**Palletizing robot for layers of steel cans**

**Who needs it and why**
- Can makers stack empty aerosol bodies on pallets, a whole layer at a time. They buy from specialist dealers, who install the robot, keep it running and may later fit other grippers.
- We need a floor-standing palletizing robot arm with a magnetic gripper. Yearly volume: 300.

**The load**
- 300 kg at the tool flange, gripper included.
- A layer is 192 steel cans, 65 mm across and 166 mm high, standing 16 × 12 and touching: 1,040 × 780 mm, about 10 kg.
- Stacks stand close together: the gripper may overhang the layer by 50 mm a side at most.
- Cans and arm must stay up if power or air fails.

**Reach and pace**
- Gripper axis at least 2.8 m from the robot's turning axis, with the cans' feet on a pallet deck 150 mm above the floor.
- At 2.2 m out, cans' feet up to 1.7 m high.
- Pallet places all round, with no dead sector. The layer turns half a turn either way.
- A quarter turn with full load at 2.2 m in 2 s.
- Placing repeats within ±1 mm. The layer stays level within 12 mm over its length.

**Site and interfaces**
- Indoors, in a dusty packing hall.
- 400 V three-phase, 12 kW on average; air at 6 bar. The controller stands in its own cabinet; its leads plug in at the robot's foot.
- Tool flange ISO 9409-1-160-6-M10.
- Safety to ISO 10218-1, with mechanical end stops on the axes that carry the arm.
- Anchored area within 1.25 × 1.25 m; mass below 2,500 kg with gripper and cans.

**Design reasoning**

**A load that always hangs level**

The layer only moves, lifts and turns about a vertical line, so four driven axes are enough. What remains is keeping the wrist level. A fifth motor could do it: the load hangs 250 mm ahead of the wrist pivot, which asks 300 × 9.81 × 0.25 = 740 N m. But every 10 kg at the wrist costs the elbow 128 N m, and I will have almost nothing to spare there. Two parallelograms level the wrist without a motor: a rear link from column to bell crank, and a front rod from bell crank to wrist.

Gripper and cans reach 1,330 mm below the wrist pivot, so the pivot must work between 1,480 and 3,030 mm above the floor. I put the shoulder 1,600 high and 390 mm ahead of the waist axis, with a lower arm of 1,220 and a forearm of 1,300 mm. The elbow stops 19.5° short of straight, where shoulder and wrist are 2,484 mm apart. Reach is 390 + 2,484 + 250 = 3,124 mm.

The rear link's legs stand 27° above the rear horizontal, square to the middle of the lower arm's travel of 44° back to 100° forward. That keeps the lower parallelogram at least 17° from flat. The upper one comes within 10° of flat with the forearm 20° above level. The rod's lever there is 560 × sin 10° = 97 mm, and the load pulls it with 740 / 0.097 = 7.6 kN. The 42.4 × 4 mm tube has 483 mm² of steel, so it sees 16 MPa.

**Where the elbow motor goes**

A motor at the shoulder could drive the forearm through a crank and rod, which keeps its weight low. But the elbow needs 136° of travel. Even a crank set at the best angle ends 22° from dead centre, and with a 300 mm crank, 4,870 N m becomes 43 kN in the rod. I put motor and reducer on the elbow axis instead and let axis 2 carry them.

With the forearm level, the payload alone asks 300 × 9.81 × 1.3 = 3,830 N m. Wrist and forearm bring it to an estimated 4,870. The reducer is rated at 4,900. At 100°/s the 11 kW motor turns at 3,210 rpm and gives 32.7 N m, or 32.7 × 192.75 × 0.85 = 5,350 N m at the arm. So forearm and wrist are cast in A356 aluminium; iron would put the elbow over its rating.

**Relieving the shoulder**

Weight and payload ask up to about 13,700 N m of axis 2, and its reducer is rated at 7,000. Two such drives would fill both cheeks. A spring balancer pulls on a crank of 230 mm instead, from trunnions 900 mm behind the shoulder. With the arm upright, crank and rod are in line and it gives no torque. With the arm level the rod has drawn out 259 mm: 21 kN + 259 × 60 N/mm = 36.5 kN, on a lever of 223 mm, gives 8,100 N m. About 6,100 N m is left at worst. The motor holds 42 × 203.5 × 0.85 = 7,270 N m at rest without a time limit, and about 6,000 at full speed, just under the worst load. A short move can draw on its 120 N m peak; the mean load over a cycle is still to be worked out. Three nested springs fit a can 376 mm across.

**A waist that turns full circle**

Motor and reducer in line would block the centre, and cables led round the outside would have to wrap a full turn. I take a hollow reducer and hang the motor 170 mm off axis under the base, with gears of 25 and 111 teeth; the total ratio is 166:1. A tube of 90 mm bore carries the cables in two bundles, which twist over 1,150 mm of free length.

A fixed post meeting a fixed dog, each 60 mm wide at a radius of 329 mm, would cost 21° of the circle. So the base's post swings a hanging lever 15° aside until it meets a buffer. The axis gets its full ±180° and still has a hard end. Axes 2 and 3 end on polyurethane buffers 70 mm across.

A quarter turn at 85°/s takes 1.06 s plus one ramp. A ramp of 0.94 s means 1.6 rad/s², and the peak torque of 12,250 N m can do that to 7,700 kg m². The payload at 2.2 m is 1,450 of it. The rest would cover all the turning structure, about 1.4 t, even if it stood 2 m out.

**Holding cans without power**

Suction cups find little to seal on around an open can neck, and electromagnets drop the layer when power fails. A permanent magnet plate lies inside a thin stainless pan, with the cans hanging under it. To release, a 160 mm air cylinder lifts the plate 38 mm. At 6 bar, less its rod, it pulls 11.3 kN. Four posts guide the plate and back the pan's floor. Without air the plate stays down.

The gripper turns on a hollow reducer, 99:1 with its gear stage. A 300 kg block of the gripper's plan size has about 47 kg m²; reaching 190°/s in 0.3 s asks 520 N m of a rated 640. Air hose and valve cable pass down the middle.

**Making 300 a year**

Column, base, lower arm, bell crank and rear link are ductile iron, sand cast. Dies would not pay at this volume, and welding would put distortion and much fitting into hollow pieces with many bores. Sand asks for 1.5° of draft, 4 mm of stock on machined faces, and windows through which the cores are held and cleared; the lower arm's walls are mostly 12 mm. The head hangs about 0.9 m under the wrist pivot and twists the forearm at every waist swing, so a cast tie joins the two pin bosses inside its open nose.

Pedestal and gripper frame are welded from sawn tube and laser-cut plate. Guards and pan are laser cut and folded. Pins are turned from 42CrMo4, and gears hobbed from 16MnCr5 and case-hardened. Motors, reducers, bearings, seals, buffers, magnet plate and cylinder are bought.

The passive pivots of links, wrist and balancer are each located once, by a pair of tapered rollers 50 × 80 × 40; the bell crank turns on a crossed roller bearing. Where a pivot has a second bearing, that is a needle bearing that floats, so the casting's width can't strain the pair.

**Cables, assembly, service**

The controller's cables end at coded sockets in a box in the pedestal. Arm cables leave the near cheek in conduit, enter the elbow drum, run inside the forearm and loop under the wrist pivot.

The base is bolted to the pedestal. Reducer 1 is built onto the upturned column, and both are lowered in. The balancer is closed in a press and pinned to the lower arm before a crane sets both between the cheeks. Then follow the forearm, bell crank, wrist, links, gripper and harness. Each passive bearing has a grease nipple, and each gear room an inlet and an outlet. An 8 mm pin through reamed holes zeroes each driven arm axis, so a dealer can change a motor without measuring gear.

**Check against the brief**

- Payload 300 kg: not shown yet. The estimate leaves under 1% in hand at the elbow reducer, before any acceleration. A heavy forearm casting would use that up, so I weigh the first ones. If the final masses ask more than 4,900 N m, the forearm must get lighter or the reducer larger.
- Reach 2.8 m at pallet level: met, 3.12 m at most.
- Cans' feet at 1.7 m, 2.2 m out: met, up to 1.88 m.
- All round: met, ±180°. Layer turn: met, ±270°.
- Quarter turn in 2 s: met by calculation; to be tested.
- Repeatability ±1 mm: to be tested. One arc minute at the waist is 0.9 mm at full reach, so the lost motion of all axes has to be added up first.
- Level within 12 mm: estimated at 9 mm where the upper parallelogram is flattest, mostly from the wrist bending; to be tested.
- Overhang 50 mm: met, 44 mm over the hanger screws.
- Power or air lost: met for the arm, since the shoulder brake holds 70 × 203.5 = 14,200 N m against 6,100 and the elbow brake 70 × 192.75 = 13,500 against 4,870. The magnets need neither. Their grip through the pan is to be tested.
- Tool flange: met, six M10 on a 160 mm circle round a 100 mm pilot.
- End stops: fitted on waist, shoulder and elbow, but their strength isn't shown. At 85°/s the payload at 2.2 m alone brings ½ × 1,450 × 1.48² = 1.6 kJ to the waist's buffer; buffers, lever and pin must be calculated for full load and speed. The flange has none; only the controller ends its turn, and a fault there could wind up its hose. That stays open until it gets a stop or a safety-rated limit.
- ISO 10218-1 as a whole: to be assessed with the controller.
- 400 V: met, all four motors are built for it. 12 kW on average: to be tested. Air at 6 bar: gives the 11.3 kN above; the force that frees the magnets from the cans is to be measured.
- Dusty hall: gear rooms and bearings are sealed; to be tested.
- Anchored area: met, 1,000 × 1,100 mm.
- Mass: estimated at 2,050 kg. A tenth more would still pass; to be weighed.

Two weak spots remain. The wrist's cable loop bends to 31 to 36 mm with the forearm at its upper limit, where 40 is usual, so those cables are a wear item. A longer loop or shifted clips must bring the bend up to 40 mm before release. The rear link's lower fork bosses are thick and may hold small shrinkage voids; I X-ray the first castings there, and also at the forearm's beam walls and the wrist's front lug, which should come out sound, but only just. If voids show, the mould needs chills or larger feeders there.

design.py (build123d, millimetres) builds the pieces and their assembly, and ends with product, the parts list, where each made piece names the folder of its shop programs. Its other words: bodies: what moves as one, the first standing still; joins: how the copies of a body hold; joints: a tree, each at 0 in the pose drawn; stops: copies that meet at the end of a range; loops: pins that close a linkage; couples: gears, screws, belts and cables; springs: their two ends; order: each copy with the way it comes from, and how far; show: about six seconds of the product at work; stands: false if it is held, hung or bolted down; mounted: what a wall, door or bench holds; yearly: how many are made in a year; spec: the ratings, loads, sizes and flows of such a product; drives: what moves each axis; tools: tool points with their payload; unit: two parts of one bought reducer or screw; harnesses: wires and cables with their ends, holds and runs, cut to length; tolerances: datums, sizes and fits that matter, by piece. Part 1 of 5:

FILE: design.py
"""Four-axis palletizing robot, 300 kg, on its pedestal, with a magnetic head for layers of steel cans.

Axes 1 to 4 each have a braked servo and a cycloidal reducer. Axis 3 is driven at the elbow; the bowed rear link,
the bell crank and the front rod form the two parallelograms that keep the wrist level. A spring balancer relieves axis 2.
"""
import math
from collections import namedtuple
from functools import cache

from build123d import *


# An outline is a list of corners (x, z, radius) and hubs, anticlockwise; a hub with a negative radius is a hollow.
Hub = namedtuple("Hub", "x z r")
# Machined features stand at places whose z points out of the metal.
Seat = namedtuple("Seat", "place d depth lead island", defaults=(0, 0, 0))
Groove = namedtuple("Groove", "place d depth width")
Holes = namedtuple("Holes", "places d depth thread sink pitch", defaults=(0, 0, 0))
Bolts = namedtuple("Bolts", "count size circle start", defaults=(0,))
Motor = namedtuple("Motor", "square flange pilot bolts length cap_d cap_length shaft shoulder reach key key_top end_screw rotor_d")
Reducer = namedtuple("Reducer", "carrier_d bore length case_from case_to flange_from flange_to flange_d pilot case_bolts carrier_bolts ratio face_seal")
Spring = namedtuple("Spring", "outside wire coils preload step")
Stage = namedtuple("Stage", "module pinion wheel width pinion_width pilot bolts sleeve_d sleeve_bore bearing")


def polar(radius, angle, about=(0, 0)):
    return about[0] + radius * math.cos(math.radians(angle)), about[1] + radius * math.sin(math.radians(angle))


def facing(origin, way, across=(1, 0, 0)):
    return Plane(origin, x_dir=across, z_dir=way).location


def near(at, y):
    return facing((at[0], y, at[1]), (0, -1, 0))


def far(at, y):
    return facing((at[0], y, at[1]), (0, 1, 0))


def up(z, x=0, y=0):
    return Location((x, y, z))


def down(z, x=0, y=0):
    return facing((x, y, z), (0, 0, -1))


def around(place, bolts):
    return [place * Pos(*polar(bolts.circle / 2, bolts.start + k * 360 / bolts.count)) for k in range(bolts.count)]


def corners(place, length, width):
    return [place * Pos(i * length / 2, k * width / 2) for i in (-1, 1) for k in (-1, 1)]


def pair(place, apart):
    return [place * Pos(i * apart / 2, 0) for i in (-1, 1)]


def tapped(places, size, thread, depth=0):
    return Holes(places, size, depth or thread + 3 * PITCH[size], thread)


def tooling(places, depth, back=0):
    """Holes for the fixture's screws, their mouths broken; so is the other end, where it lies open this far back."""
    sink = TOOLING_HOLE + 2 * EDGE_BREAK
    return [Holes(places, TOOLING_HOLE, depth, sink=sink), *([Holes([place * down(-back) for place in places], TOOLING_HOLE, 2, sink=sink)] if back else [])]


def opposed(spots, near_y, far_y):
    return [place for at in spots for place in (near(at, near_y), far(at, far_y))]


def kidney(radius, width, first, last, about=(0, 0)):
    return [Hub(*polar(radius, first, about), width / 2), Hub(*about, radius + width / 2), Hub(*polar(radius, last, about), width / 2), Hub(*about, width / 2 - radius)]


def block(at, length, width, radius):
    return [(at[0] + i * length / 2, at[1] + k * width / 2, radius) for i, k in ((-1, -1), (1, -1), (1, 1), (-1, 1))]


def swung(nodes, angle, about=(0, 0)):
    """Corners that are given along and across a radius, turned to its angle."""
    return [(*polar(across, angle + 90, polar(along, angle, about)), radius) for along, across, radius in nodes]


def radial(about, radius, angle, y):
    """A place on a rim, looking outward."""
    return Pos(about[0], y, about[1]) * Rot(0, 90 - angle, 0) * up(radius)


def stop_seat(about, angle, hand, behind, start, y):
    """The seat of a buffer that looks anticlockwise (hand 1) or clockwise, so far behind a radius, on a face that is drafted from y = start."""
    return Pos(about[0], start, about[1]) * Rot(0, -angle, 0) * (up(-behind, STOP_R) if hand > 0 else down(behind, STOP_R)) * Rot(-hand * DRAFT, 0, 0) * Pos(0, hand * (y - start))


# ---------------------------------------------------------------- Axes and pose
SHOULDER_OUT, SHOULDER_HIGH = 390, 1600
LOWER_ARM, FOREARM = 1220, 1300
WRIST_OUT, WRIST_DROP = 250, 328
REAR_LEG = polar(640, 27)  # short side of the lower parallelogram
FRONT_LEG = polar(560, 150)  # short side of the upper parallelogram
BALANCER_CRANK, TRUNNION_BACK = 230, 900
FOREARM_DIP, HEAD_TURN = 3.5, -8.5
ARM_Y, LINK_Y = -40, 225  # middle planes of lower arm and balancer, and of the rear link

# ---------------------------------------------------------------- Fits, threads and foundry
PRESS, TUBE_PRESS, PIN_PRESS, RING_FIT, CLOSE_FIT, SLIP, LEAD = 0.05, 0.07, 0.04, 0.01, 0.02, 0.05, 1
Rim = namedtuple("Rim", "place d lead arc", defaults=(LEAD, 360))  # the chamfered outer edge of a faced boss, over so many degrees from its x axis
DRAFT, STOCK, EDGE_BREAK, SHEET_BREAK = 1.5, 4, 0.5, 0.25
PITCH = {3: 0.5, 4: 0.7, 5: 0.8, 6: 1, 8: 1.25, 10: 1.5, 12: 1.75, 16: 2, 18: 1, 20: 2.5, 25: 1.5, 32: 1.5, 36: 2, 40: 1.5}  # M18, and all from M25, are fine
CAP_HEADS = {3: (5.5, 2.5), 5: (8.5, 4), 6: (10, 5), 8: (13, 6), 10: (16, 8), 12: (18, 10), 16: (24, 14), 20: (30, 17)}  # ISO 4762: head, key
SUNK_HEADS = {6: (13.44, 4), 8: (17.92, 5)}  # ISO 10642: head, key
CLEARANCE = {5: 5.5, 6: 6.6, 8: 9, 10: 11, 12: 13.5, 16: 17.5}
WASHER = (16, 8.4, 1.6)  # ISO 7089, M8
TAPPING_PILOT, TAPPING_CLEAR = 3.3, 5
TOOLING_HOLE = 8  # the castings are screwed to the machine's table through these

# ---------------------------------------------------------------- End stops and mastering
STOP_R, BUFFER_D, LONG_BUFFER, SHORT_BUFFER, BUFFER_PLATE, BUFFER_STUD, BUFFER_THREAD = 217, 70, 90, 60, 5, 12, 18
STOP_IN, STOP_OUT = STOP_R - BUFFER_D / 2, STOP_R + BUFFER_D / 2 + 4
# Each axis is zeroed at the angle where the shop's setting pin slides through a reamed hole in both its links
MASTER_PIN, MASTER_POSE = 8, {"waist": 14, "shoulder": 0, "elbow": 45, "flange": 0}

# ---------------------------------------------------------------- Bought drives
BIG_MOTOR = Motor(176, 18, 114.3, Bolts(4, 12, 200, 45), 280, 120, 55, 35, 35, 62, 10, 20.5, 8, 100)
WRIST_MOTOR = Motor(130, 12, 110, Bolts(4, 8, 145, 45), 158, 96, 42, 24, 28, 48, 8, 15, 6, 66)
WAIST_REDUCER = Reducer(370, 138, 130, 13, 125, 16, 91, 520, 460, Bolts(24, 16, 490, 7.5), Bolts(18, 16, 320, 10), 37.34, 348)
SHOULDER_REDUCER = Reducer(300, 58, 155, 11, 158, 95, 150, 395, 345, Bolts(24, 12, 372, 7.5), Bolts(18, 16, 250), 203.5, 278)
ELBOW_REDUCER = Reducer(240, 58, 135, 14, 132, 45, 90, 325, 276, Bolts(24, 12, 302, 7.5), Bolts(18, 16, 200), 192.75, 118)
WRIST_REDUCER = Reducer(160, 73, 78, 11, 71, 31, 51, 250, 199, Bolts(14, 10, 230, 90), Bolts(6, 12, 124, 30), 36.75, 88)
WAIST_STAGE = Stage(2.5, 25, 111, 25, 27.5, 125, Bolts(6, 8, 156), 180, 104, (120, 150, 16))  # each pinion stands proud of its shaft, so that the end screw clamps it
WRIST_STAGE = Stage(2, 27, 73, 20, 20.5, 64, Bolts(6, 6, 86), 104, 49, (60, 78, 10))
BACKLASH, GEAR_PILOT, GEAR_SHOULDER, BEARING_RELIEF = 0.1, 10, 2, 1.5
WAIST_MOTOR_OUT = WAIST_STAGE.module * (WAIST_STAGE.pinion + WAIST_STAGE.wheel) / 2
WRIST_MOTOR_OUT = WRIST_STAGE.module * (WRIST_STAGE.pinion + WRIST_STAGE.wheel) / 2
WAIST_GEAR_AT, WRIST_GEAR_AT = 144, 90  # from the reducer's output face
WAIST_CARRIER_GRIP, SHOULDER_CARRIER_GRIP = 106, 136
WAIST_CASE_THREADS = [tapped(around(up(WAIST_REDUCER.flange_to), WAIST_REDUCER.case_bolts), 16, 32)]
MOTOR_SEAL, SEAL_CORD, SEAL_DEPTH, SEAL_WIDTH, PILOT_SEAL_AT = 118, 3, 2.3, 4, 4  # O-rings are squeezed 23%
MOTOR_PILOT_H, SHAFT_SEALS = 5, {BIG_MOTOR: (45, 62, 7), WRIST_MOTOR: (30, 47, 7)}  # DIN 3760, flush in each motor's pilot, against the gear room's grease
POWER_SOCKET_BACK, SOCKET_OUT = 35, 14
MOTOR_BEARING, MAIN_BEARING, INPUT_BEARING = (16, 14), (10, 18), (12, 12)  # depth and width of their sections
SHOULDER_INPUT, ELBOW_INPUT, INPUT_SEAT, END_WASHER_T = 134, 262, 76, 3
STEADY_BEARING, STEADY_Y = (60, 95, 18), 73  # 6012, next to the teeth of the long input gear of axis 3
STEADY_GROOVE, STEADY_GROOVE_W, STEADY_CLIP_BORE, STEADY_CLIP_T = 98.5, 3.15, 87, 3  # DIN 472, 95: holds the outer ring, since the gear slides in the inner


def shaft_holes(motor):
    return [tapped([down(-motor.reach)], motor.end_screw, 2.5 * motor.end_screw)]


def motor_holes(face, motor):
    """Blind, since they lie outside the motor's O-ring."""
    return tapped(around(face, motor.bolts), motor.bolts.size, motor.bolts.size + 8, motor.bolts.size + 11)


def carrier_holes(reducer):
    return [tapped(around(down(0), reducer.carrier_bolts), reducer.carrier_bolts.size, 28)]


def sleeve_holes(reducer, stage, face):
    return [tapped(around(up(face), stage.bolts), stage.bolts.size, face - reducer.length - 1, face - reducer.length)]


def gear_holes(stage):
    return [Holes(around(up(stage.width), stage.bolts), CLEARANCE[stage.bolts.size], stage.width + 1, sink=round(SUNK_HEADS[stage.bolts.size][0] + 0.1, 1))]


def gear_blank(stage):
    """A centre gear has a recess for the reducer's input sleeve, and a hub for the bearing in the housing."""
    tip, bore, hub, shoulder = stage.module * (stage.wheel + 2) / 2, stage.sleeve_bore / 2, (stage.bearing[0] + CLOSE_FIT) / 2, stage.width + GEAR_SHOULDER
    end, collar = shoulder + stage.bearing[2], stage.bearing[0] / 2 + 3
    return [(stage.pilot / 2, 0, LEAD), (tip, 0, 0), (tip, stage.width, 0), (collar, stage.width, 0), (collar, shoulder, 0), (hub, shoulder, 0), (hub, end, LEAD),
            (bore, end, 0.5), (bore, GEAR_PILOT, 0), (stage.pilot / 2, GEAR_PILOT, 0)]


def ball_bearing_seats(face, bearing):
    """The outer ring slides in its seat, which is deeper than the ring is wide."""
    return [Seat(face, bearing[1] + 26), Seat(face, bearing[1], bearing[2] + BEARING_RELIEF, LEAD)]


def buffer_holes(*seats, depth=0):
    return tapped(seats, BUFFER_STUD, BUFFER_THREAD + 2, depth)


def vent(width, wall):
    return [Holes([facing((-width / 2, 0, 0), (-1, 0, 0), (0, 1, 0))], 6, wall + 1)]


# ---------------------------------------------------------------- Passive pivots
# Each axis is located once, by two tapered roller bearings 32010 X face to face, whose cups are clamped. Its other end floats in a needle bearing,
# whose outer ring the cap clamps through a distance ring.
PIVOT_BEARING = BEARING_D, BEARING_OUT, BEARING_W = 50, 80, 40
NEEDLE_BEARING = BEARING_D, BEARING_OUT, 28
BEARING_SEAT, COLLAR_D, SEAL_OUT = BEARING_OUT - PIN_PRESS, 60, 72  # the seat is 80 N7
PIVOT_SEAL = COLLAR_D, SEAL_OUT, 7
EYE_SEAL = COLLAR_D, BEARING_OUT, 7
SPACER_W, PIVOT_DEPTH, PIVOT_GAP = 12, 56, 3
STUB_D, STUB_LENGTH, STUB_HEAD, STUB_SCREW, STUB_GRIP = 45, 12, 6, 16, 41  # the screw clamps pin, inner rings and spacer to the link
CAP_D, CAP_T, CAP_GAP, CAP_RECESS = 120, 10, 0.5, 70
CAP_SPIGOT = PIVOT_DEPTH - SPACER_W - BEARING_W + CAP_GAP
CAP_BOLTS, CAP_SINK = Bolts(4, 6, 100, 45), 13.6
FORK_W, FORK_GAP, EYE_W, EYE_R = 120, 68, 60, 58
WASHER_D, WASHER_T, WASHER_SPIGOT, PIN_SCREW = 70, 8, 6, 12
CLIP_GROOVE, CLIP_W, CLIP_T = 83.5, 2.65, 2.5  # DIN 472, 80
SHIM = SHIM_D, SHIM_BORE, SHIM_T = 79.9, 63, 0.5  # DIN 988, chosen at assembly to leave the cups no end play
PAD_R = 63


def bearing_seats(face):
    return [Seat(face, 2 * PAD_R + 4), Seat(face, BEARING_SEAT, PIVOT_DEPTH - SPACER_W, LEAD), Seat(face, SEAL_OUT, PIVOT_DEPTH - 2)]


def stub_seats(face, d):
    return [Seat(face, d), Seat(face, STUB_D, STUB_LENGTH + 1, LEAD)]


def stub_holes(*faces, thread=30):
    return tapped([face * up(-STUB_LENGTH - 1) for face in faces], STUB_SCREW, thread, thread + 3)


def eye_seats(face):
    rim = (EYE_W - BEARING_W) / 2
    return [Seat(face, 2 * EYE_R), Seat(face, BEARING_SEAT, rim + BEARING_W, LEAD), Seat(face, SEAL_OUT, EYE_W + 0.5), Groove(face, CLIP_GROOVE, rim - SHIM_T - CLIP_T + CLIP_W, CLIP_W)]


def cap_holes(*faces):
    return tapped([place for face in faces for place in around(face, CAP_BOLTS)], CAP_BOLTS.size, 13)


def eye_greaser(place):
    """Into the groove of the ring between the cups."""
    return tapped([place], 8, 10, EYE_R - BEARING_OUT / 2 + 2)


# ---------------------------------------------------------------- Harness sizes
GROMMET_HOLE, MAIN_GROMMET_HOLE, ENTRY_HOLE, GROMMET_LENGTH, CLIP_STAND, CLIP_THREAD = 30, 36, 50, 14, 19, 14
BUNDLE = {"all": 35, "waist": 25, "arm": 25, "wrist": 17, "motor": 20}
WAIST_WAYS = (-18, 22)  # the cables of motor 2 hang apart from the rest, so that neither warms the other
CONDUIT_BORE, CONDUIT_D = 36, 48

# ---------------------------------------------------------------- Pedestal and connector box
FLOOR_PLATE, FLOOR_T = (1000, 1100), 20
FLOOR_WINDOWS = [((-255, 0), 370, 350), ((0, -335), 440, 250), ((0, 335), 440, 250)]
ANCHORS, ANCHOR_HOLE = corners(up(0), 900, 1000) + corners(up(0), 300, 1000), 22
PEDESTAL_H, TOP_PLATE, TOP_STOCK, TOP_T, TOP_CORNER = 1115, 900, 25, 23, 90
LEG, LEG_WALL, LEG_R, LEG_PITCH = 150, 6, 12, 620
LEG_LENGTH = PEDESTAL_H - FLOOR_T - TOP_T
GUSSET, GUSSET_T = [(0, 0), (100, 0), (100, 20), (20, 250), (0, 250)], 10
POST_W, POST_H, FOOT_CLIP_Z = 80, 215, 205
BOX, BOX_H, BOX_T, BOX_X = (340, 380), 160, 2, 315
BOX_SCREWS = corners(up(BOX_T), 280, 320)
RIM, RIM_OPENING, RIM_T, GASKET_T = (372, 416), (320, 364), 5, 3
LID_SCREWS = corners(up(0), RIM[0] - 16, RIM[1] - 16) + corners(up(0), RIM[0] - 16, 134) + corners(up(0), 120, RIM[1] - 16)
SOCKET_THREAD, SOCKET_INSIDE, AIR_THREAD, AIR_INSIDE = 25, 26, 20, 20
CELL, HOLDER_THREAD, HOLDER_INSIDE, HOLDER_CAP = (26, 50), 40, 56, 32  # size C
EARTH, EARTH_WASHER = up(BOX_T, -100, 145), (11, 6.4, 0.7)
SITE_EARTH = up(FLOOR_T, 60, -150)  # terminal for the fixed protective conductor of the site
BOX_ENTRY = facing((-BOX[0] / 2, 0, 75), (-1, 0, 0), (0, 1, 0))
SOCKETS = {name: facing((BOX[0] / 2, y, z), (1, 0, 0), (0, 1, 0))
           for name, y, z in (("p1", 90, 118), ("p2", 30, 118), ("p3", -30, 118), ("p4", -90, 118), ("signal", 90, 60), ("tool", -30, 60), ("air", -90, 60))}
CELL_HOLDER = facing((BOX[0] / 2, 30, 60), (1, 0, 0), (0, 1, 0))
BOARD, BOARD_T, BOARD_AT, BOARD_HOLES, STANDOFF_D, STANDOFF_H = (80, 120), 1.6, (-10, 50), (70, 110), 4.2, 10
FEED_PLUG, CELL_PLUG, ENCODER_PLUGS = (29, 24), (29, -30), [(-23, y) for y in (-36, -12, 12, 36)]
BOX_FOLDS = (*BOX, BOX_T, (BOX_H, 0, BOX_H, 0))
BOX_HOLES = [Holes(places, d, BOX_T) for places, d in (([*BOX_SCREWS, EARTH], 7), ([BOX_ENTRY], ENTRY_HOLE), ([SOCKETS[name] for name in SOCKETS if name != "air"], SOCKET_THREAD + 0.4),
                                                       ([SOCKETS["air"]], AIR_THREAD + 0.4), ([CELL_HOLDER], HOLDER_THREAD + 0.4), (corners(up(BOX_T, *BOARD_AT), *BOARD_HOLES), STANDOFF_D))]
RIM_HOLES = [tapped([place * up(RIM_T) for place in LID_SCREWS], 5, RIM_T + 2)]
FLOOR_HOLES = [tapped([*[up(FLOOR_T - BOX_T, BOX_X) * place for place in [*BOX_SCREWS, EARTH]], SITE_EARTH], 6, 14, FLOOR_T + 1)]

# ---------------------------------------------------------------- Base
BASE_R, BASE_T, BASE_SPIGOT = 440, 35, 592
DRUM_R = WAIST_REDUCER.flange_d / 2
BASE_BOLTS, SPOT_DEPTH = Bolts(12, 20, 800, 15), 2
BASE_DOWELS, BASE_DOWEL_LENGTH, BASE_DOWEL_IN = Bolts(2, 16, 800), 50, 20
TOP_SEATS = [Seat(up(TOP_T), 2 * BASE_R + 6)]
TOP_RIM = Seat(up(TOP_STOCK), TOP_SEATS[0].d, 2 * EDGE_BREAK, EDGE_BREAK)
TOP_TOOLING = tooling(corners(up(TOP_STOCK), 820, 600) + corners(up(TOP_STOCK), 600, 820), TOP_STOCK + 1, TOP_STOCK)
TOP_HOLES = [tapped(around(up(TOP_T), BASE_BOLTS), 20, TOP_T + 5)]
TOP_DOWELS = [Holes(around(up(TOP_T), BASE_DOWELS), BASE_DOWELS.size, TOP_T + 2)]
TOP_EXITS = [Holes([place * down(-TOP_T) for place in holes.places], holes.d - 3, 4, sink=holes.d + 2 * EDGE_BREAK) for holes in TOP_HOLES + TOP_DOWELS]
COLUMN_Z, CARRIER_PILOT = 1250, 6
WAIST_FACE = COLUMN_Z + CARRIER_PILOT - PEDESTAL_H
LEDGE = WAIST_FACE - WAIST_REDUCER.flange_to
BOWL_Z, GEAR_FLOOR, GEAR_PAD, BASE_FLOOR, MOTOR_1_Z = -61, -43, -33, 6, -65
BASE_SECTION = [(0, -STOCK, 0), (BASE_R, -STOCK, 0), (BASE_R - 1, BASE_T, 6), (DRUM_R + 1, BASE_T, 12), (DRUM_R, LEDGE + STOCK, 0),
                (227, LEDGE + STOCK, 0), (225, BASE_FLOOR, 5), (0, BASE_FLOOR, 0)]
BOWL = [Hub(0, 0, 164), Hub(WAIST_MOTOR_OUT, 0, 120)]
GEAR_ROOM = [Hub(0, 0, 150), Hub(WAIST_MOTOR_OUT, 0, 46)]
WAIST_TUBE, TUBE_BAND, TUBE_COLLAR, WAIST_SEAL = (100, 90, 250), 30, (106, 6), (100, 120, 12)
MOTOR_1_FACE, MOTOR_1_PAD_R, WAIST_SEAL_PAD_R = down(MOTOR_1_Z, WAIST_MOTOR_OUT), 112, 76
WAIST_CASE_SCREWS = around(down(0), WAIST_REDUCER.case_bolts)[2:-2]  # from below; the motor takes the room of four
BASE_PORTS = [down(BOWL_Z, -60, y) for y in (-100, 100)]
GEAR_BEARING_Z = WAIST_FACE - WAIST_GEAR_AT - WAIST_STAGE.width - GEAR_SHOULDER
STOP_POST, STOP_POST_AT, STOP_POST_TOP = (60, 64), (55, -324), 100
DOG, DOG_AT, DOG_SCREWS, DOG_GRIP, DOG_DOWEL, DOG_PIN_AT = (64, 20, 60), (-20, -273), 36, 44, (8, 24), 52  # carries the mastering hole of axis 1
DOG_MASTER = facing((0, DOG[1] / 2, DOG_PIN_AT), (0, 1, 0))
BASE_MASTER = Rot(0, 0, MASTER_POSE["waist"]) * down(COLUMN_Z - PEDESTAL_H + SPOT_DEPTH, *DOG_AT) * DOG_MASTER * up(78)
BASE_SEATS = [Seat(up(LEDGE), 2 * DRUM_R + 4), Seat(up(LEDGE), WAIST_REDUCER.pilot, 36, LEAD), *ball_bearing_seats(up(GEAR_BEARING_Z), WAIST_STAGE.bearing),
              *[Seat(place, 38) for place in around(up(BASE_T - SPOT_DEPTH), BASE_BOLTS)],
              Seat(down(0), 2 * BASE_R + 4, island=BASE_SPIGOT), *[Seat(place, 30) for place in WAIST_CASE_SCREWS], Seat(MOTOR_1_FACE, 240), Seat(down(MOTOR_1_Z), 160),
              Seat(MOTOR_1_FACE, BIG_MOTOR.pilot, 8, LEAD), Seat(down(MOTOR_1_Z), WAIST_SEAL[1], WAIST_SEAL[2], LEAD)]
BASE_RIMS = [Rim(down(0), 2 * BASE_R), Rim(up(LEDGE), 2 * DRUM_R),
             Rim(MOTOR_1_FACE * Rot(0, 0, 203), 2 * MOTOR_1_PAD_R, EDGE_BREAK, 314), Rim(down(MOTOR_1_Z) * Rot(0, 0, 35), 2 * WAIST_SEAL_PAD_R, EDGE_BREAK, 290)]
BASE_TOOLING = tooling(around(up(BASE_T), Bolts(6, 0, 564, 30)), BASE_T + 8, BASE_T + STOCK)
BASE_HOLES = [Holes(around(up(BASE_T - SPOT_DEPTH), BASE_BOLTS), 22, BASE_T), Holes(WAIST_CASE_SCREWS, 17.5, LEDGE + 1),
              motor_holes(MOTOR_1_FACE, BIG_MOTOR), tapped(BASE_PORTS, 8, 22)]
BASE_REAMED = [Holes(around(up(BASE_T), BASE_DOWELS), BASE_DOWELS.size, BASE_T + 2), Holes([BASE_MASTER], MASTER_PIN, STOP_POST[1] + 6)]

# ---------------------------------------------------------------- Column; its origin is on axis 1, at its underside
SHOULDER = (-SHOULDER_OUT, SHOULDER_HIGH - COLUMN_Z)
TRUNNION = (SHOULDER[0] + TRUNNION_BACK, SHOULDER[1])
LUG = (SHOULDER[0] + REAR_LEG[0], SHOULDER[1] + REAR_LEG[1])
TRUNNION_HALF = 194
CHEEK_FACE, FAR_FACE = ARM_Y - TRUNNION_HALF - PIVOT_DEPTH, ARM_Y + TRUNNION_HALF + PIVOT_DEPTH
CHEEK_Y, FAR_CHEEK_Y, RING_Y, WEB_Y, STRUT_Y = (-285, -255), (172, 198), (85, 157), (112, 157), (198, LINK_Y + EYE_W / 2)
DECK_X, DECK_T, RING_R, RING_PAD_R, RING_FACE, RING_PILOT = (-360, 350), 40, 226, 201, 160, 28
NEAR_CHEEK = [(DECK_X[0], 0, 10), (DECK_X[1], 0, 10), (DECK_X[1], 135, 30), Hub(*TRUNNION, 76), (300, 507, 120), (-150, 497, 300), Hub(*SHOULDER, 76), (DECK_X[0], 150, 150)]
CHEEK_WINDOWS = [[(-308, 285, 25), (-245, 237, 25), (-100, 237, 20), (-78, 345, 250), (-97, 445, 25), (-200, 445, 200), (-308, 395, 25)],
                 [(22, 224, 14), (282, 293, 18), (284, 441, 18), (32, 439, 14)]]
FAR_CHEEK = [(-120, 0, 10), (DECK_X[1], 0, 10), (DECK_X[1], 135, 30), Hub(*TRUNNION, 76), (280, 500, 80), (125, 500, 20), (115, 360, 50), (-120, 330, 20)]
FAR_WINDOW = [(110, 125, 30), (285, 125, 30), (300, 250, 30), (110, 250, 30)]
SHOULDER_WEB = [(DECK_X[0], 0, 10), (-40, 0, 10), (-40, 230, 80), (-135, 440, 60), (-95, 532, 12), (-120, 594, 12), (-250, 545, 40), Hub(*SHOULDER, RING_R - 4), (DECK_X[0], 65, 20)]
BRIDGE = [(-315, 0, 10), (-30, 0, 10), (-30, 235, 80), (-125, 440, 60), (-86, 528, 12), (-103, 575, 12), (-235, 558, 12), (-165, 400, 200), (-170, 280, 200), (-215, 190, 80),
          (-215, 118, 12), (-315, 118, 12)]
STRUT = [(-192, 496, 12), (122, 594, 16), (122, 290, 40), (238, 290, 40), Hub(*LUG, EYE_R), (-224, 560, 12)]
BRIDGE_POCKET = [(-185, 70, 15), (-20, 70, 15), (-20, 620, 15), (-180, 620, 15), (-180, 500, 30), (-140, 400, 100), (-143, 290, 100), (-185, 185, 60)]
STRUT_POCKETS, STRUT_FLOOR = [[(-186, 516, 10), (105, 607, 10), (105, 658, 10), (-200, 551, 10)], [(142, 312, 20), (218, 312, 20), (218, 570, 12), (142, 570, 12)]], 220
STRUT_WELL = block((180, 402), 62, 166, 14)  # cores the strut out where the far cheek backs it
CABLE_PORT, PORT_R, PORT_ANGLE = (-190, 146), 42, 125
PORT_PLATE, PORT_PLATE_AT, PORT_PLATE_T = (160, 128), (-207, 162), 3
PORT_SCREWS = corners(up(0), 138, 106)
PORT_ON_PLATE = Pos(CABLE_PORT[0] - PORT_PLATE_AT[0], CABLE_PORT[1] - PORT_PLATE_AT[1]) * Rot(0, 0, PORT_ANGLE)
ELBOW_D, ELBOW_BEND, ELBOW_STRAIGHT, ELBOW_COLLAR, ELBOW_SCREWS = 64, 54, 36, (78, 14), Bolts(4, 4.2, 65, 45)
WEB_GROMMET, WEB_CLIP = (20, 140), (-112, 350)
DOG_HOLES = [Holes(pair(up(DOG[2]), DOG_SCREWS), 9, DOG[2] + 0.5)]
DOG_SEATS = [Seat(place, 14, DOG[2] - DOG_GRIP) for place in pair(up(DOG[2]), DOG_SCREWS)]
DOG_REAMED = [Holes([down(0)], DOG_DOWEL[0], DOG_DOWEL[1] / 2 + 2), Holes([DOG_MASTER], MASTER_PIN, DOG[1] + 2)]
SKIRT = (236, 254, 8)
# Axis 1 turns a full circle: the base's post swings a hanging lever aside, until that meets one of two buffers
LEVER, LEVER_ABOVE, LEVER_AT, LEVER_Y, LEVER_SWING = (60, 50, 355), 35, (-STOP_POST_AT[0], 230), -STOP_POST_AT[1], 15
LEVER_FACE, LEVER_FACE_D, LEVER_BOSS_R, LEVER_PLAY = far(LEVER_AT, LEVER_Y - LEVER[1] / 2), 59, 42, 0.3
LEVER_PIN_D, LEVER_PIN_SEAT, LEVER_PIN_DEPTH, LEVER_PIN_HEAD = 25, 22, 50, (34, 6)
LEVER_HOLES = [Holes([up(LEVER[1])], LEVER_PIN_D, LEVER[1] + 1)]
HORN_BEHIND, HORN_Y, HORN_T = LEVER[0] / 2 + LONG_BUFFER + 0.7, (FAR_CHEEK_Y[1], LEVER_Y + 38 + STOCK), (64, 30)
HORN_SEATS = [stop_seat(LEVER_AT, 270 - hand * LEVER_SWING, hand, HORN_BEHIND, LEVER_Y, LEVER_Y) for hand in (1, -1)]
HORN_ENDS = [far(polar(hand * (HORN_BEHIND + HORN_T[1] / 2), hand * LEVER_SWING, polar(STOP_R, 270 + hand * LEVER_SWING, LEVER_AT)), HORN_Y[1] - STOCK) for hand in (1, -1)]
HORN_POCKET = [(-308, DECK_T + 4, 12), (-222, DECK_T + 4, 12), (-222, 116, 12), (-308, 116, 12)]
# Axis 2: forward, a buffer on the arm's foot meets a block on the ring; backward, the heel of the fork meets a buffer on the deck
STOP_BLOCK, STOP_BLOCK_Y = swung([(STOP_IN, 0, 3), (STOP_OUT, 0, 3), (STOP_OUT, 85, 15), (232, 85, 10), (STOP_IN, 10, 3)], -16, SHOULDER), 24
BACK_BUFFER = up(DECK_T, polar(BALANCER_CRANK, -45, SHOULDER)[0], -112)
FOOT_MASTER = polar(212, 210)
BOLT_RING, COLUMN_EARTHS = (138, 184, 8), [up(DECK_T, -85, y) for y in (62, -90)]
WAIST_VENT = up(DECK_T, 70, -80)  # lets the air out of the top of reducer 1 while it is filled from below
LUG_GREASER = radial(LUG, EYE_R - 0.5, 60, LINK_Y)
WAIST_PLATE, WAIST_PLATE_T, WAIST_PLATE_SCREWS = (170, 90), 3, 140
STOP_FACES = [Seat(LEVER_FACE, 2 * LEVER_BOSS_R), *[Seat(end, 90) for end in HORN_ENDS]]
COLUMN_PIVOTS = [near(SHOULDER, CHEEK_FACE), near(TRUNNION, CHEEK_FACE), far(TRUNNION, FAR_FACE)]
COLUMN_SEATS = [*[seat for face in COLUMN_PIVOTS for seat in bearing_seats(face)], *eye_seats(far(LUG, LINK_Y + EYE_W / 2)),
                Seat(far(SHOULDER, RING_FACE), 406), Seat(far(SHOULDER, RING_FACE), SHOULDER_REDUCER.pilot, RING_PILOT + 1, LEAD),
                Seat(down(0), WAIST_REDUCER.carrier_d, CARRIER_PILOT, LEAD), Seat(down(DECK_T - TUBE_BAND), WAIST_TUBE[0] + 16), Seat(down(DECK_T - TUBE_BAND), WAIST_TUBE[0], TUBE_BAND + 1, LEAD),
                Seat(down(-SKIRT[2], *DOG_AT), 76, SKIRT[2] + SPOT_DEPTH), *STOP_FACES]
COLUMN_RIMS = [*[Rim(face, 2 * PAD_R) for face in COLUMN_PIVOTS], Rim(far(SHOULDER, RING_FACE), 2 * RING_PAD_R), Rim(LEVER_FACE, LEVER_FACE_D)]
COLUMN_TOOLING = [*tooling(corners(up(DECK_T, 0, -70), 620, 260) + pair(up(DECK_T, 0, -70), 620), DECK_T + 3, DECK_T),
                  *tooling(opposed([(320, 85), (380, 400), (230, 60)], CHEEK_Y[0], FAR_CHEEK_Y[1]), 33),
                  *tooling([*[far(at, STRUT_FLOOR) for at in ((-50, 580), (10, 601), (70, 621))], *[far(polar(213, a, SHOULDER), RING_Y[1]) for a in (110, 155, 200, 245)]], 75)]
COLUMN_HOLES = [cap_holes(*COLUMN_PIVOTS), tapped(around(far(SHOULDER, RING_FACE), SHOULDER_REDUCER.case_bolts), 12, 23),
                tapped(around(down(CARRIER_PILOT), WAIST_REDUCER.carrier_bolts), 16, 27, 30), tapped(pair(down(SPOT_DEPTH, *DOG_AT), DOG_SCREWS), 8, 19),
                tapped([near(PORT_PLATE_AT, CHEEK_Y[0]) * place for place in PORT_SCREWS], 6, 12), buffer_holes(BACK_BUFFER), eye_greaser(LUG_GREASER),
                tapped([seat * down(-38) for seat in HORN_SEATS], BUFFER_STUD, 42), tapped([WAIST_VENT], 8, 12, DECK_T - CARRIER_PILOT),
                tapped([*pair(up(DECK_T), WAIST_PLATE_SCREWS), *COLUMN_EARTHS], 6, 14), Holes([far(WEB_GROMMET, FAR_CHEEK_Y[1])], GROMMET_HOLE, 28),
                Holes([far(WEB_CLIP, FAR_CHEEK_Y[1])], 9, 40)]
COLUMN_REAMED = [Holes([LEVER_FACE], LEVER_PIN_SEAT, LEVER_PIN_DEPTH + 2), Holes([down(SPOT_DEPTH, *DOG_AT)], DOG_DOWEL[0], DOG_DOWEL[1] / 2 + 2),
                 Holes([up(SHOULDER[1], SHOULDER[0]) * far(FOOT_MASTER, RING_Y[1])], MASTER_PIN, RING_Y[1] - RING_Y[0] + 2)]

# ---------------------------------------------------------------- Cover of reducer 2
COVER_FLANGE, COVER_BACK, COVER_FACE, COVER_RECESS, COVER_STEP = 25, 36, 44, 12, 346
COVER_SECTION = [(53, COVER_RECESS, 0), (167, COVER_RECESS, 3), (168, -STOCK, 0), (197, -STOCK, 0), (198, COVER_RECESS, 0), (197, COVER_FLANGE + STOCK, 0),
                 (168, COVER_FLANGE + STOCK, 3), (162, COVER_BACK, 6), (122, COVER_BACK, 3), (120, COVER_FACE + STOCK, 0), (54, COVER_FACE + STOCK, 0)]
COVER_PORTS = around(up(COVER_BACK), Bolts(2, 8, 280, 90))
COVER_SEATS = [Seat(down(0), 400), Seat(down(0), SHOULDER_REDUCER.pilot, 9, LEAD),
               Seat(up(COVER_FLANGE), 400, island=COVER_STEP), Seat(up(COVER_FACE), 246), Seat(up(COVER_FACE), BIG_MOTOR.pilot, 8, LEAD)]
COVER_RIMS = [Rim(down(0), 394), Rim(up(COVER_FLANGE), 394), Rim(up(COVER_FLANGE + STOCK), COVER_STEP, EDGE_BREAK), Rim(up(COVER_FACE), 241)]
COVER_TOOLING = [tapped(COVER_PORTS, 8, 28)]
COVER_HOLES = [Holes(around(up(COVER_FLANGE), SHOULDER_REDUCER.case_bolts), 13.5, COVER_FLANGE + 1), motor_holes(up(COVER_FACE), BIG_MOTOR)]

# ---------------------------------------------------------------- Lower arm; its origin is on axis 2
ELBOW, CRANK = (0, LOWER_ARM), (BALANCER_CRANK, 0)
FOOT_R, ELBOW_R, ELBOW_ROOM_R, ARM_WALL = 180, 224, 206, 12
ARM_NEAR, ARM_PARTING, ARM_FAR, ARM_RECESS = -150, -75, 70, -141
DRUM_FACE, DRUM_FLOOR, DRUM_PAD, ARM_PILOT = -220, -109, -115, 5
ARM_STEP, RIB_FROM, RIB_TO = 935, 560, 1080
ARM_OUTLINE = [Hub(0, 0, FOOT_R), (126, 165, 120), (110, 430, 1500), (122, 720, 700), Hub(*ELBOW, ELBOW_R), (-72, 790, 500), (-84, 178, 60)]
ARM_BACK = [*ARM_OUTLINE[:4], (171, ARM_STEP, 25), (-129, ARM_STEP, 25), *ARM_OUTLINE[5:]]
ARM_CHANNEL = [(-62, 235, 40), (100, 235, 40), (90, 430, 1500), (102, 722, 700), (184, 1068, 6), Hub(*ELBOW, -ELBOW_R + 2), (-150, 1045, 6), (-52, 793, 500)]
FOOT_THROAT = [(-55, 90, 15), (94, 90, 15), (94, 215, 15), (-55, 215, 15)]
ARM_ROOM = [(-72, 182, 14), (111, 182, 14), (98, 430, 1500), (110, 722, 700), (155, ARM_STEP - ARM_WALL, 20), (-110, ARM_STEP - ARM_WALL, 20), (-59, 792, 400)]
NECK_ROOM = [(-84, 880, 10), (134, 880, 10), (182, 1064, 8), Hub(*ELBOW, -ELBOW_R), (-146, 1040, 8)]
FOOT_ROOM_Y, FOOT_RELIEF = (-134, 24), (100, 28)
ARM_WINDOW_W = 62
ARM_WINDOWS = [(385, 126), (575, 120), (775, 110)]  # height, length
FOOT_WINDOWS = [kidney(120, 62, 95, 148), kidney(120, 62, 212, 265)]
FOOT_DIMPLES, DIMPLE = [polar(125, angle) for angle in (90, 110, 250, 270)], (22, 10)
EAR = [Hub(0, 0, FOOT_R - 14), Hub(*CRANK, 85)]
NEAR_EAR_Y, FAR_EAR_Y = (-146, -120), (ARM_Y + FORK_GAP / 2, 17)
ROD_SLOT = [(100, -165, 12), (260, -165, 12), (260, 85, 12), (140, 85, 12)]
CABLE_SLOT = kidney(177, 54, -0.5, 175.5, ELBOW)
CLAMP_SCREWS, CLAMP_GRIP, CLAMP_MIDDLE, CLAMP_W = 76, 42, 34, 26
SOCKET_X, SOCKET_Y, SOCKET_Z, GLAND_LENGTH = 32, -186, 990, 60
GLAND_LEAN = 6  # toward the conduit's clamp; drill, tap and plug gauge pass the boss of the stub pin in a straight line
GLAND_SEAT = up(SOCKET_Z, SOCKET_X, SOCKET_Y) * Rot(-GLAND_LEAN, 0, 0) * down(0)
GLAND_GUARD, GLAND_GUARD_T, GLAND_NOTCH, GLAND_EAR = (136, 74), 3, (66, 65), 28
GLAND_GUARD_AT, GLAND_GUARD_SCREWS = near((SOCKET_X, 960), DRUM_FACE), corners(up(0), 112, 50)
BRACKET_Z, BRACKET_OUT, BRACKET_T, BRACKET_SCREWS = 402, 145, 5, 50
BRACKET_FOLDS = (BRACKET_OUT, CLAMP_SCREWS + 24, BRACKET_T, (48, 0, 128, 0))
BRACKET_ON_ARM = facing((0, ARM_RECESS - BRACKET_OUT / 2, BRACKET_Z), (0, 0, -1), (0, -1, 0))
BRACKET_FOOT, BRACKET_FACE = (facing((x, 0, z), (1, 0, 0), (0, 1, 0)) for x, z in ((-BRACKET_OUT / 2, 110), (BRACKET_OUT / 2, 32)))
BRACKET_HOLES = [Holes(pair(BRACKET_FOOT * up(BRACKET_T), BRACKET_SCREWS), 9, BRACKET_T), Holes(pair(BRACKET_FACE, CLAMP_SCREWS), 9, BRACKET_T),
                 Holes([BRACKET_FOOT * up(BRACKET_T, 0, -48)], 60, BRACKET_T)]
COVER_R, COVER_T = 221, 3
BEAD_LENGTH, BEAD_R, BEAD_H, BEAD_AT = 360, 30, 1.5, 14
COVER_SCREWS = [Pos(*polar(214, angle)) for angle in (76, 104, 195, 232, 308, 345)]
ARM_STUB, WASHER_ROOM = near((0, 0), CHEEK_FACE + PIVOT_DEPTH), ARM_Y - FORK_W / 2 - ARM_NEAR
FOOT_STOP, FOOT_LUG_Y = 243, (FAR_EAR_Y[0], ARM_FAR - 1)
FOOT_LUG = swung([(135, -LONG_BUFFER, 3), (45, -165, 3), (STOP_OUT - 20, -LONG_BUFFER - 36, 20), (STOP_OUT - 8, -LONG_BUFFER, 3)], FOOT_STOP)
FOOT_BUFFER = stop_seat((0, 0), FOOT_STOP, 1, LONG_BUFFER, FOOT_LUG_Y[0], 42)
HEEL = swung([(20, -42, 5), (87, -36, 5), (87, 36, 5), (20, 42, 5)], -45, CRANK)
# Axis 3: a post behind the drum carries a buffer for each end
ELBOW_STOPS, ELBOW_STOP_Y = (-26.5, -73.5), 34
ELBOW_POST = [*swung([(STOP_OUT, -SHORT_BUFFER, 5), (STOP_IN, -SHORT_BUFFER, 5)], ELBOW_STOPS[0], ELBOW), *swung([(STOP_IN, SHORT_BUFFER, 5), (STOP_OUT, SHORT_BUFFER, 5)], ELBOW_STOPS[1], ELBOW),
              (132, ARM_STEP - 8, 5), (164, ARM_STEP - 8, 5)]
ELBOW_BUFFERS = [stop_seat(ELBOW, angle, hand, SHORT_BUFFER, ARM_PARTING, ELBOW_STOP_Y) for angle, hand in zip(ELBOW_STOPS, (1, -1))]
ELBOW_MASTER_R, ELBOW_MASTER = 188, 195
ARM_EARTHS = [near(polar(160, angle, ELBOW), DRUM_FLOOR) for angle in (235, 305)]
ARM_SEATS = [*stub_seats(ARM_STUB, 104), Seat(near(ELBOW, DRUM_FACE), 2 * ELBOW_R + 30), Seat(near(ELBOW, DRUM_PAD), 256),
             Seat(near(CRANK, ARM_NEAR), 2 * PAD_R + 4), Seat(near(CRANK, ARM_NEAR), BEARING_OUT, WASHER_ROOM, LEAD), Seat(near(CRANK, ARM_NEAR + WASHER_ROOM), COLLAR_D, FORK_W + 1, LEAD),
             Seat(far(CRANK, ARM_Y + FORK_W / 2), 90), Seat(far((0, 0), ARM_FAR), SHOULDER_REDUCER.carrier_d, ARM_PILOT, LEAD),
             Seat(far(ELBOW, ARM_PARTING), ELBOW_REDUCER.carrier_d, ARM_PILOT, LEAD)]
ARM_TOOLING = [*tooling(opposed([(-30, 258), (65, 258), (-25, 820), (75, 820)], ARM_RECESS, ARM_FAR), 16),
               Holes([near(polar(170, a, ELBOW), DRUM_FLOOR) for a in (212, 328)], TOOLING_HOLE, 37)]
ARM_HOLES = [cap_holes(near(CRANK, ARM_NEAR)), tapped(around(far((0, 0), ARM_FAR - ARM_PILOT), SHOULDER_REDUCER.carrier_bolts), 16, 27, 30),
             Holes(around(near(ELBOW, DRUM_PAD), ELBOW_REDUCER.carrier_bolts), 17.5, 37), tapped([near(ELBOW, DRUM_FACE) * place for place in COVER_SCREWS], 5, 11),
             tapped(pair(BRACKET_ON_ARM * BRACKET_FOOT, BRACKET_SCREWS), 8, 16), tapped([GLAND_SEAT], 32, 34), tapped(ARM_EARTHS, 6, 14), stub_holes(ARM_STUB, thread=42),
             tapped([GLAND_GUARD_AT * place for place in GLAND_GUARD_SCREWS], 6, 12), buffer_holes(FOOT_BUFFER, *ELBOW_BUFFERS)]
ARM_REAMED = [Holes([far(FOOT_MASTER, FOOT_LUG_Y[1])], MASTER_PIN, 20), Holes([near(polar(ELBOW_MASTER_R, ELBOW_MASTER, ELBOW), DRUM_FLOOR)], MASTER_PIN, ARM_PARTING - DRUM_FLOOR + 2)]

# ---------------------------------------------------------------- Forearm; its origin is on axis 3, its tip along -x
TIP, TIP_R, TIP_PAD_R, BEAM_HALF, TIP_HALF, BEAM_WALL, FOREARM_HUB_R = (-FOREARM, 0), 97, 49, 70, 80, 12, 177
BEAM_OUTLINE = [Hub(*TIP, TIP_R), (-190, 112, 110), Hub(0, 0, FOREARM_HUB_R), (122, 131, 20), (176, 225, 30), (152, 278, 30), (-137, 312, 400), (-434, 250, 900)]
REDUCER_NOTCH = [(-240, -220, 10), (240, -220, 10), (240, 150, 10), (118, 122, 6), Hub(0, 0, 167), (-162, 55, 6), (-240, 55, 10)]
# The lower wall is thicker, for its windows. A collar round the reducer ties the beam's near wall to the hub
BELLY_EXTRA, HUB_COLLAR_R = 4, 180
BEAM_ROOM = [Hub(TIP[0], BELLY_EXTRA / 2, TIP_R - BEAM_WALL - BELLY_EXTRA / 2), Hub(-287, -19, -122 - BELLY_EXTRA), (-160, 88, 20), Hub(0, 0, -HUB_COLLAR_R),
             (106, 153, 12), (158, 226, 20), (141, 265, 20), (-137, 299, 400), (-432, 237, 900)]
HUB_OPENING, CABLE_WAY_R = (70, 20), 23  # width and corner radius of the core's window in the collar; room for the grommets
NOSE = [(-1480, -200, 60), (-1200, -200, 60), (-1240, 0, 60), (-1370, 200, 60), (-1480, 200, 60)]
NOSE_ROUND = 55  # upper and lower wall end in a curve, since the head twists the beam at every swing of axis 1
BEAM_WINDOWS, BEAM_WINDOW, BEAM_SLOPE = [(-885, -20), (-520, 49)], (135, 70), 10.7
TIP_RECESS, TIP_RECESS_DEPTH, TIP_BOSS = [Hub(-1165, 35, 12), Hub(-1126, 40, 12)], 3, 52
TIP_TIE_R, TIP_TIE_COVE = 22, 6  # a cast tie joins the bosses of the stub pins, so that both walls of the open nose share the head's side force
LIFTING_BOSS, LIFTING_AT = 46, (15, 324)
ELBOW_FACE = ARM_PARTING - ARM_PILOT
HUB_SEAT = ELBOW_FACE + ELBOW_REDUCER.flange_to
HUB_FLOOR, HUB_BACK, NECK_R, NECK_BORE = 58, 80, 134, 152
CRANK_BEARING, CRANK_FACE = (240, 300, 25), LINK_Y - EYE_W / 2  # crossed roller bearing RB 24025
RING_PROUD = 0.2  # both rings stand out of their seats, so that flange and retainer clamp them
SPIGOT_END = CRANK_FACE + CRANK_BEARING[2] - RING_PROUD
ROOT_CABLE, NECK_CABLE, CABLE_GROOVE = (0, 188), (0, 104), 28
NOSE_CLIP, BEAM_CLIP = (-1010, 55), (-520, 140)
MOTOR_FLANGE_D, MOTOR_FLANGE_T, MOTOR_FLANGE_BOLTS, MOTOR_FLANGE_GRIP, NECK_PILOT = 260, 42, Bolts(8, 10, 196, 22.5), 30, 12
# The tail's lug meets the arm's upper buffer, and the bell crank's before the front rod's parallelogram goes flat; the chin meets the lower one
TAIL_LUG, TAIL_LUG_TO = swung([(105, 0, 8), (STOP_OUT, 0, 8), (STOP_OUT, 34, 8), (105, 62, 8)], 45), 174
CHIN_LUG = swung([(150, 0, 4), (120, -110, 4), (STOP_OUT, -28, 10), (STOP_OUT, 0, 4)], 221)
FOREARM_EARTH, TIP_STUBS = far((-95, 225), BEAM_HALF), [near(TIP, -TIP_HALF), far(TIP, TIP_HALF)]
STEADY_WEB, STEADY_FACE, GREASE_WAYS = (HUB_FLOOR + 2, 100), 64, Bolts(4, 14, 122, 45)
# Grease goes in at the neck, and out of the reducer's room through the hub's rim, where a taper plug DIN 906 M8x1 seals in its thread
OUTLET_ANGLE, OUTLET_Y, TAPER_PITCH, TAPER_LENGTH = 30, 55, 1, 8
NECK_INLET = facing((NECK_R - 1.4, 140, 0), (1, 0, 0), (0, 1, 0))
HUB_OUTLET = radial((0, 0), FOREARM_HUB_R, OUTLET_ANGLE, HUB_SEAT - STOCK) * Rot(-DRAFT, 0, 0) * Pos(0, OUTLET_Y - HUB_SEAT + STOCK)
FOREARM_SEATS = [Seat(near((0, 0), HUB_SEAT), ELBOW_REDUCER.flange_d + 3), Seat(near((0, 0), HUB_SEAT), ELBOW_REDUCER.pilot, 45, LEAD),
                 Seat(near((0, 0), STEADY_FACE), 104), Seat(near((0, 0), STEADY_FACE), STEADY_BEARING[1] - CLOSE_FIT, STEADY_Y + STEADY_BEARING[2] - STEADY_FACE, LEAD),
                 Groove(near((0, 0), STEADY_FACE), STEADY_GROOVE, STEADY_Y - STEADY_FACE, STEADY_GROOVE_W),
                 *[seat for face in TIP_STUBS for seat in stub_seats(face, 104)],
                 Seat(far((0, 0), SPIGOT_END), 2 * NECK_R), Seat(far((0, 0), SPIGOT_END), 2 * NECK_R + 16, SPIGOT_END - CRANK_FACE, LEAD, CRANK_BEARING[0] - CLOSE_FIT),
                 Seat(far((0, 0), SPIGOT_END), NECK_BORE, NECK_PILOT + 1, LEAD)]

FOREARM_RIMS = [Rim(face, 2 * TIP_PAD_R) for face in TIP_STUBS]
FOREARM_TOOLING = tooling(opposed([(-1160, -20), (-1160, 70), (-430, 120), (-430, 195), (-150, 255), (110, 235)], -BEAM_HALF, BEAM_HALF), 14)
FOREARM_HOLES = [tapped(around(near((0, 0), HUB_SEAT), ELBOW_REDUCER.case_bolts), 12, 33), tapped(around(far((0, 0), SPIGOT_END), MOTOR_FLANGE_BOLTS), 10, 28),
                 Holes([near(ROOT_CABLE, -BEAM_HALF), far(ROOT_CABLE, BEAM_HALF)], GROMMET_HOLE, 15), tapped([FOREARM_EARTH], 6, 15), stub_holes(*TIP_STUBS, thread=44),
                 Holes([near(NOSE_CLIP, -BEAM_HALF), far(BEAM_CLIP, BEAM_HALF)], 9, 14), tapped([NECK_INLET], 8, 12, 64), Holes([HUB_OUTLET], 8, 48, 12, pitch=TAPER_PITCH),
                 Holes(around(near((0, 0), STEADY_WEB[0]), GREASE_WAYS), GREASE_WAYS.size, STEADY_WEB[1] - STEADY_WEB[0] + 2), tapped([up(LIFTING_AT[1], LIFTING_AT[0], HUB_SEAT - STOCK)], 16, 28, 31)]
FOREARM_REAMED = [Holes([near(polar(ELBOW_MASTER_R, ELBOW_MASTER - MASTER_POSE["elbow"] - FOREARM_DIP), -BEAM_HALF)], MASTER_PIN, 20)]
MOTOR_FLANGE_SEATS = [Seat(place, 18, MOTOR_FLANGE_T - MOTOR_FLANGE_GRIP) for place in around(up(MOTOR_FLANGE_T), MOTOR_FLANGE_BOLTS)]
MOTOR_FLANGE_TOOLING = [Holes([up(MOTOR_FLANGE_T, *polar(116, angle)) for angle in (90, 180, 270)], TOOLING_HOLE, MOTOR_FLANGE_T + 1)]
MOTOR_FLANGE_HOLES = [Holes(around(up(MOTOR_FLANGE_T), MOTOR_FLANGE_BOLTS), 12, MOTOR_FLANGE_T + 1), motor_holes(up(MOTOR_FLANGE_T), BIG_MOTOR),
                      Holes([up(MOTOR_FLANGE_T, NECK_CABLE[1])], 24, MOTOR_FLANGE_T + 1)]

# ---------------------------------------------------------------- Bell crank, rear link and front rod
BELL_CRANK = [Hub(0, 0, 218), Hub(*REAR_LEG, EYE_R), (160, 222, 400), (-120, 245, 400), Hub(*FRONT_LEG, 55)]
CRANK_POCKETS = [[(238, 5, 14), (490, 215, 14), (480, 285, 14), (150, 195, 14), (225, 105, 200)],
                 [(-232, -10, 14), (-215, 125, 200), (-125, 220, 14), (-400, 285, 14), (-420, 220, 14)]]
CRANK_HALF, CRANK_WEB, CRANK_BACK, CRANK_EYES = 27, 8, 257, [(FRONT_LEG, 45), (REAR_LEG, EYE_R - 10)]
RETAINER, RETAINER_T, RETAINER_BOLTS, RETAINER_FACE = (344, 282), 10, Bolts(12, 6, 318), near((0, 0), CRANK_FACE + RING_PROUD)
RETAINER_HOLES = [Holes(around(up(RETAINER_T), RETAINER_BOLTS), 6.6, RETAINER_T + 1)]
CRANK_STOP, CRANK_POST_T, CRANK_POST_TO = 24.5, 48, 112
CRANK_POST = swung(block((STOP_R, -SHORT_BUFFER - CRANK_POST_T / 2), BUFFER_D, CRANK_POST_T, 6), CRANK_STOP)
CRANK_POST_END = near(polar(SHORT_BUFFER + CRANK_POST_T / 2, CRANK_STOP - 90, polar(STOP_R, CRANK_STOP)), CRANK_POST_TO)
CRANK_BUFFER = Rot(180, 0, 0) * stop_seat((0, 0), -CRANK_STOP, -1, SHORT_BUFFER, -LINK_Y, -146)
CRANK_GREASERS = [radial(REAR_LEG, EYE_R, 30, LINK_Y), radial((0, 0), BELL_CRANK[0].r, 295, CRANK_FACE + 16)]
CRANK_SEATS = [Seat(CRANK_POST_END, 84), Seat(RETAINER_FACE, 360), Seat(RETAINER_FACE, CRANK_BEARING[1], CRANK_BEARING[2] - RING_PROUD, LEAD),
               *stub_seats(near(FRONT_LEG, CRANK_FACE), 96), *eye_seats(near(REAR_LEG, CRANK_FACE))]
CRANK_RIMS = [Rim(near(at, CRANK_FACE), 2 * radius, EDGE_BREAK) for at, radius in CRANK_EYES]
CRANK_TOOLING = [*tooling([near(at, LINK_Y - CRANK_WEB) for at in ((440, 235), (255, 70), (-370, 235), (-250, 70))], 19, 2 * CRANK_WEB),
                 *tooling([near((0, -196), LINK_Y - CRANK_HALF)], 57, 2 * CRANK_HALF)]
CRANK_HOLES = [tapped(around(RETAINER_FACE, RETAINER_BOLTS), 6, 13), stub_holes(near(FRONT_LEG, CRANK_FACE)), buffer_holes(CRANK_BUFFER),
               eye_greaser(CRANK_GREASERS[0]), tapped(CRANK_GREASERS[1:], 8, 10, 70)]
LINK_BACK, LINK_FRONT, LINK_WALL, LINK_HALF, LINK_PAD_R = 228, 112, 9, 58, 44
REAR_LINK = [Hub(0, 0, EYE_R), (LINK_BACK, 70, 25), (LINK_BACK, LOWER_ARM - 70, 25), Hub(*ELBOW, EYE_R), (LINK_FRONT, LOWER_ARM - 400, 700), (LINK_FRONT, 400, 700)]
LINK_ROOM = [(-90, -90, 10), (170, -90, 10), (140, 40, 10), (LINK_BACK - LINK_WALL, 78, 14), (LINK_BACK - LINK_WALL, LOWER_ARM - 78, 14), (140, LOWER_ARM - 40, 10),
             (170, LOWER_ARM + 90, 10), (-90, LOWER_ARM + 90, 10), (-90, LOWER_ARM - 300, 10), (79, LOWER_ARM - 300, 4), (121, LOWER_ARM - 440, 500), (121, 440, 500), (79, 300, 4), (-90, 300, 10)]
LINK_HOLES, LINK_HOLE_R = [(168, 275), (168, LOWER_ARM - 275)], 21
LINK_SEATS = [seat for at in ((0, 0), ELBOW) for seat in (Seat(far(at, FORK_W / 2), 96), Seat(near(at, -FORK_W / 2), 96), Seat(far(at, FORK_W / 2), COLLAR_D, FORK_W + 0.5, LEAD))]
LINK_RIMS = [Rim(seat.place, 2 * LINK_PAD_R, EDGE_BREAK) for seat in LINK_SEATS if not seat.depth]
LINK_TOOLING = tooling(opposed([at for x, z in ((50, 160), (185, 110)) for at in ((x, z), (x, LOWER_ARM - z))], -LINK_HALF, LINK_HALF), 12)
ROD_TUBE, ROD_WALL, ROD_FLAT, ROD_EYE_W = 42.4, 4, 54, PIVOT_DEPTH - PIVOT_GAP

# ---------------------------------------------------------------- Balancer; its origin is between the trunnions, z runs to the rear
CAN_R, CAN_FRONT, CAN_REAR = 188, -65, 252
TUBE_D, TUBE_WALL, TUBE_FROM, TUBE_TO = 324, 6, -425, -45
TUBE_PLAY = 5  # raw pipe is within 1% of its size, and its wall within 12.5%
TIE_RODS, TIE_LENGTH, HEAD_FRONT = Bolts(6, 12, 350), 435, -462
CAN_SECTION = [(0, CAN_FRONT - STOCK, 0), (CAN_R, CAN_FRONT - STOCK, 0), (CAN_R, CAN_REAR, 24), (0, CAN_REAR, 0)]
CAN_ROOM = [(0, CAN_FRONT - 20, 0), (154, CAN_FRONT - 20, 0), (154, 45, 20), (175, 80, 20), (175, 241, 14), (0, 241, 0)]
CAN_STUBS = [near((0, 0), -TRUNNION_HALF), far((0, 0), TRUNNION_HALF)]
CAN_SEATS = [Seat(down(CAN_FRONT), 2 * CAN_R + 4), Seat(down(CAN_FRONT), TUBE_D + TUBE_PLAY, TUBE_TO - CAN_FRONT, LEAD),
             *[seat for face in CAN_STUBS for seat in stub_seats(face, 104)]]
CAN_RIMS = [Rim(down(CAN_FRONT), 2 * CAN_R), *[Rim(face, 98) for face in CAN_STUBS]]
CAN_TOOLING = tooling(around(up(CAN_REAR), Bolts(4, 0, 220, 45)), 14)
CAN_HOLES = [tapped(around(down(CAN_FRONT), TIE_RODS), 12, 23), stub_holes(*CAN_STUBS, thread=32)]
SPRING_SEAT, SPRING_STEP, PISTON_FACE, PISTON_T, PISTON_D = -415, 8, 215, 20, 294  # the piston of a balancer that is taken off rests on the can's floor
# Nested, of opposite hands, 60 N/mm together: 21 kN with the lower arm upright, 39 kN at 100 degrees.
# None is longer than 5.1 mean diameters, so none can buckle; a full stroke changes their stress by 400 MPa at most.
SPRINGS = {"Outer spring": Spring(294, 26, 8.5, 400, 0), "Middle spring": Spring(230, 21, 10.5, 370, SPRING_STEP), "Inner spring": Spring(178, 16, 13, 225, 2 * SPRING_STEP)}
FITTED = {name: PISTON_FACE - SPRING_SEAT - 2 * spring.step for name, spring in SPRINGS.items()}
SPRING_SPIGOTS = [(spring.outside / 2 - spring.wire - 2, spring.step) for spring in SPRINGS.values()]  # each spring stands on the spigot of the next larger
